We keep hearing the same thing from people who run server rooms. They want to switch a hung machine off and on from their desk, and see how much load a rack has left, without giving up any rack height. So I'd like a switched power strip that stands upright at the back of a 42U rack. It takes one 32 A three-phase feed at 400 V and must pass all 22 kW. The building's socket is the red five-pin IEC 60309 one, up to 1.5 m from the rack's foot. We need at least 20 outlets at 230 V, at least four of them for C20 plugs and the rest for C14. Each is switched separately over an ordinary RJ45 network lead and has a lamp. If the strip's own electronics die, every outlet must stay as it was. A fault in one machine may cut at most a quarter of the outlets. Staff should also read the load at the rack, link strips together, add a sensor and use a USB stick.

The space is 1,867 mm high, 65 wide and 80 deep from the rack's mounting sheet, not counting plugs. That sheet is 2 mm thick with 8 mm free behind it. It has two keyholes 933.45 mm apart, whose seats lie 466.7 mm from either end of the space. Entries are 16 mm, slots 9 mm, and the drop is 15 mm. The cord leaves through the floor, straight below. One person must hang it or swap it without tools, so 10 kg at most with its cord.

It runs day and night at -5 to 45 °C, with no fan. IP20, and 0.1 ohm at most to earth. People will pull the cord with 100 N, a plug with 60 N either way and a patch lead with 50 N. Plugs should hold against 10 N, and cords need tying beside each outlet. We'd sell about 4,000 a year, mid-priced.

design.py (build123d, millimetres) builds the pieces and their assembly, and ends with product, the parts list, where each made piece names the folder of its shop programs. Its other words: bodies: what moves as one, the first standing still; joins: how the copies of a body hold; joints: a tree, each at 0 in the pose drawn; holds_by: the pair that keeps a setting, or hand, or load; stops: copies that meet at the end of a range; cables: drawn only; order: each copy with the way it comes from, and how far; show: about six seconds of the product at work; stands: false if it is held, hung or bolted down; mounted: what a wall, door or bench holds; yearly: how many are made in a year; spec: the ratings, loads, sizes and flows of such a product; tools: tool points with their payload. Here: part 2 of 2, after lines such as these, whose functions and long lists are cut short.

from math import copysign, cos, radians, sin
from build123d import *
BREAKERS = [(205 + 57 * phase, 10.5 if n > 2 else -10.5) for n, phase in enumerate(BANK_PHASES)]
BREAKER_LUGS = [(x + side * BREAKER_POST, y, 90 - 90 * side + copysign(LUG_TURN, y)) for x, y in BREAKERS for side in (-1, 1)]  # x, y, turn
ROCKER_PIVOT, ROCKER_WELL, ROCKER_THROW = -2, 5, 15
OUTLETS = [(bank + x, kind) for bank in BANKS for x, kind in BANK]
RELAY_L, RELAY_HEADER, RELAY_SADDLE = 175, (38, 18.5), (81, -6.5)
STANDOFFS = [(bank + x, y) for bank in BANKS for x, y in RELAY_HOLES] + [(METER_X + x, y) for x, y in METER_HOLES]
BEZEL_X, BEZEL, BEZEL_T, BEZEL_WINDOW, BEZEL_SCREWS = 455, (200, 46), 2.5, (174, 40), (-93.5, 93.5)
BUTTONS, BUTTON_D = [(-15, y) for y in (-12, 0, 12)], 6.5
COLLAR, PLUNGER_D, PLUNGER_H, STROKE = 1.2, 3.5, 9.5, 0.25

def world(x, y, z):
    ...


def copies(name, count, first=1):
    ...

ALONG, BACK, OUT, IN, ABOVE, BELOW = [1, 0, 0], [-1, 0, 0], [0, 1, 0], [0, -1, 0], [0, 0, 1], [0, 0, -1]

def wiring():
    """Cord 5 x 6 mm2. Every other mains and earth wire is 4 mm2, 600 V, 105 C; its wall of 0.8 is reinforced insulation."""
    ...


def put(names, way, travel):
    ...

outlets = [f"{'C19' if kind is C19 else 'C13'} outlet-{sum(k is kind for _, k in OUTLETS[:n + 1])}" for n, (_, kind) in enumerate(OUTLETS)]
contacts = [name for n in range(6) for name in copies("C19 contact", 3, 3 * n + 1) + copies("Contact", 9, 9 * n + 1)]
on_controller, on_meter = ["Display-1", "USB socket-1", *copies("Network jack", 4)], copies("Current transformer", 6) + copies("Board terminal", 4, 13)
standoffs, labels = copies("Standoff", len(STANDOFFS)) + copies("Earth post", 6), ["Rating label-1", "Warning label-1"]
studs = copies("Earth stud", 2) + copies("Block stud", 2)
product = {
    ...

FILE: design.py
    "joins": [
        *[[name, "Front panel-1", "press"] for name in standoffs + studs + ["Clinch nut-3"] + copies("Light pipe", len(OUTLETS))],
        *[[name, "Rear channel-1", "press"] for name in copies("Clinch nut", 2) + ["Earth stud-3"]],
        *[[name, "Rear channel-1", "glue"] for name in labels], ["Front label-1", "Front panel-1", "glue"],
        *[[name, outlets[n // 3], "press"] for n, name in enumerate(contacts)],
        *[[name, f"Relay board-{n // 12 + 1}", "solder"] for n, name in enumerate(contacts)],
        *[[name, f"Bus wire-{n // 12 * 2 + 1 + n % 3 // 2}", "solder"] for n, name in enumerate(contacts) if n % 3 != 1],
        *[[f"Ring lug-{n + 1}", f"Bus wire-{2 * n + 1}", "crimp"] for n in range(6)],
        *[[f"Lug sleeve-{n}", f"Ring lug-{n + 6}", "press"] for n in range(1, 13)],
        *[[f"Board terminal-{n + 1}", f"Relay board-{n // 2 + 1}", "solder"] for n in range(12)],
        *[[f"Wire saddle-{n}", f"Relay board-{n}", "snap"] for n in range(1, 6)], ["Wire saddle-6", "Metering board-1", "snap"],
        *[[name, "Metering board-1", "solder"] for name in on_meter],
        *[[name, "Controller board-1", "solder"] for name in on_controller + copies("Switch", 3)],
    ],
    "joints": [
        *[{"name": f"breaker {n}", "type": "hinge", "on": "frame", "moves": f"rocker {n}", "at": world(x, y, ROCKER_PIVOT), "axis": [0, 0, -1],
           "range": [0, ROCKER_THROW], "holds_by": [f"Breaker rocker-{n}", f"Breaker-{n}"]} for n, (x, y) in enumerate(BREAKERS, 1)],
        *[{"name": f"key {n}", "type": "slide", "on": "frame", "moves": f"button {n}", "at": world(BEZEL_X + x, y, 0), "axis": IN,
           "range": [0, STROKE]} for n, (x, y) in enumerate(BUTTONS, 1)],
    ],
    "stops": [
        *[{"joint": f"breaker {n}", "at": end, "between": [f"Breaker rocker-{n}", f"Breaker-{n}"]} for n in range(1, 7) for end in (0, ROCKER_THROW)],
        *[{"joint": f"key {n}", "at": STROKE, "between": [f"Switch plunger-{n}", f"Switch-{n}"]} for n in range(1, 4)],
    ],
    "cables": wiring(),
    "order": [  # standoffs, studs and clinch nuts go in before the powder coat, and the wires before the channel
        put(["Front panel-1"], OUT, 20), put(standoffs + studs, OUT, 35), put(["Clinch nut-3"], IN, 20),
        *[step for n in range(6) for step in (
            {"group": f"earth bus {n + 1}", "steps": [put([f"Bus wire-{2 * n + 1}"], BACK, 10), put([f"Ring lug-{n + 1}"], ALONG, 20)]},
            {"group": f"bank {n + 1}", "steps": [
                put(outlets[4 * n:4 * n + 4], OUT, 10), put(contacts[12 * n:12 * n + 12], IN, 30), put([f"Bus wire-{2 * n + 2}"], BACK, RELAY_L),
                put([f"@earth bus {n + 1}"], ALONG, RELAY_L), put([f"Relay board-{n + 1}"], IN, 10),
                put(copies("Board terminal", 2, 2 * n + 1) + copies("Wire saddle", int(n < 5), n + 1), IN, 10)]},
            put([f"@bank {n + 1}"], IN, 40))],
        {"group": "meter", "steps": [put(["Metering board-1"], IN, 10), put(on_meter + ["Wire saddle-6"], IN, 10)]}, put(["@meter"], IN, 40),
        put(copies("Board screw", len(STANDOFFS)), IN, 30), put(copies("Light pipe", len(OUTLETS)), OUT, 35),
        *[put([f"Breaker-{n}", f"Breaker rocker-{n}"], IN, 50) for n in range(1, 7)], put(copies("Case screw", 12), OUT, 10),
        put(["Terminal block-1"], IN, 40), put(copies("Washer", 2) + copies("Toothed washer", 2), IN, 40),
        {"group": "controller", "steps": [
            put(["Controller board-1"], IN, 10), put(on_controller, OUT, 20), *[put([f"Switch-{n}", f"Switch plunger-{n}"], OUT, 20) for n in range(1, 4)],
            put(copies("Button", 3), OUT, 20), put(["Bezel-1"], OUT, 25), put(copies("Tapping screw", 6), IN, 15)]},
        put(["@controller"], OUT, 35), put(copies("Bezel screw", 2), OUT, 10),
        {"group": "inlet", "steps": [put(["Inlet plate-1"], BACK, 20), put(["Gland-1"], BACK, 15), put(["Gland locknut-1"], ALONG, 20)]},
        put(["@inlet"], BACK, 25), put(["Foot plate-1"], ALONG, 25), put(copies("Plate washer", 4), OUT, 10), put(copies("Plate screw", 4), OUT, 10),
        put(copies("Earth lug", 2), IN, 40), put(copies("Toothed washer", 2, 4), IN, 40), put(copies("Nut", 4), IN, 40), put(["Plug-1", "Plug nut-1"], ABOVE, 80),
        *[step for n, (_, _, turn) in enumerate(BREAKER_LUGS, 1) for step in (
            {"group": f"lug {n}", "steps": [put([f"Ring lug-{n + 6}"], IN, 10), put([f"Lug sleeve-{n}"], [cos(radians(turn)), 0, -sin(radians(turn))], 15)]},
            put([f"@lug {n}"], IN, 30))],
        put(copies("Terminal screw", 18), IN, 40),
        {"group": "back", "steps": [
            put(["Rear channel-1"], IN, 10), put(["Earth stud-3"], IN, 15), put(copies("Clinch nut", 2), OUT, 65),
            *[put([name], OUT, 65) for name in ("Liner-1", "Toothed washer-3", "Earth lug-3", "Toothed washer-6", "Nut-5")]]},
        put(["@back"], IN, 70), put(copies("Case screw", 16, 13)[::2], BELOW, 10), put(copies("Case screw", 16, 13)[1::2], ABOVE, 10),
        put(copies("Peg", 2) + labels, IN, 10), put(copies("Peg screw", 2), IN, 15), put(["Bonding screw-1", "Front label-1"], OUT, 10),
    ],
    "show": [
        {"move": {f"breaker {n}": ROCKER_THROW for n in range(1, 7)}, "seconds": 1},
        *[{"move": {f"breaker {n}": 0, f"breaker {n + 1}": 0}, "seconds": 0.6} for n in (1, 3, 5)],
        {"move": {"key 2": STROKE}, "seconds": 0.5}, {"move": {"key 2": 0}, "seconds": 0.5}, {"light": True, "seconds": 2},
    ],
    "stands": False,
    "mounted": copies("Peg", 2),
    "spec": {
        "volts": 230, "watts": 22000,  # passed on by three phases of 32 A at 400 V, 16 A a bank; it loses about 45 W
        "ip": 20, "grams": 8170,  # with its wires and the whole cord
        "mates": [["C13 outlet-1", "C13"], ["C19 outlet-1", "C19"], ["Plug-1", "IEC 60309 32"], ["Network jack-1", "RJ45 jack"]],
        "swap": {"pull": OUT, "grip": "Rear channel-1", "tools": False},  # its weight holds it in the keyholes: lifted 15 first
        "amps": {"Bus wire-2": 16, "Contact-2": 10, "C19 contact-2": 16},
        "live": dict.fromkeys([name for n, name in enumerate(contacts) if n % 3] + copies("Bus wire", 12)[1::2], 230),
        "loads": [{"on": "Gland-1", "newtons": 100, "way": BACK}, {"on": "C19 outlet-1", "newtons": 60, "way": IN},
                  {"on": "C13 outlet-3", "newtons": 60, "way": IN}, {"on": "C13 outlet-1", "newtons": 60, "way": OUT}],
    },
}
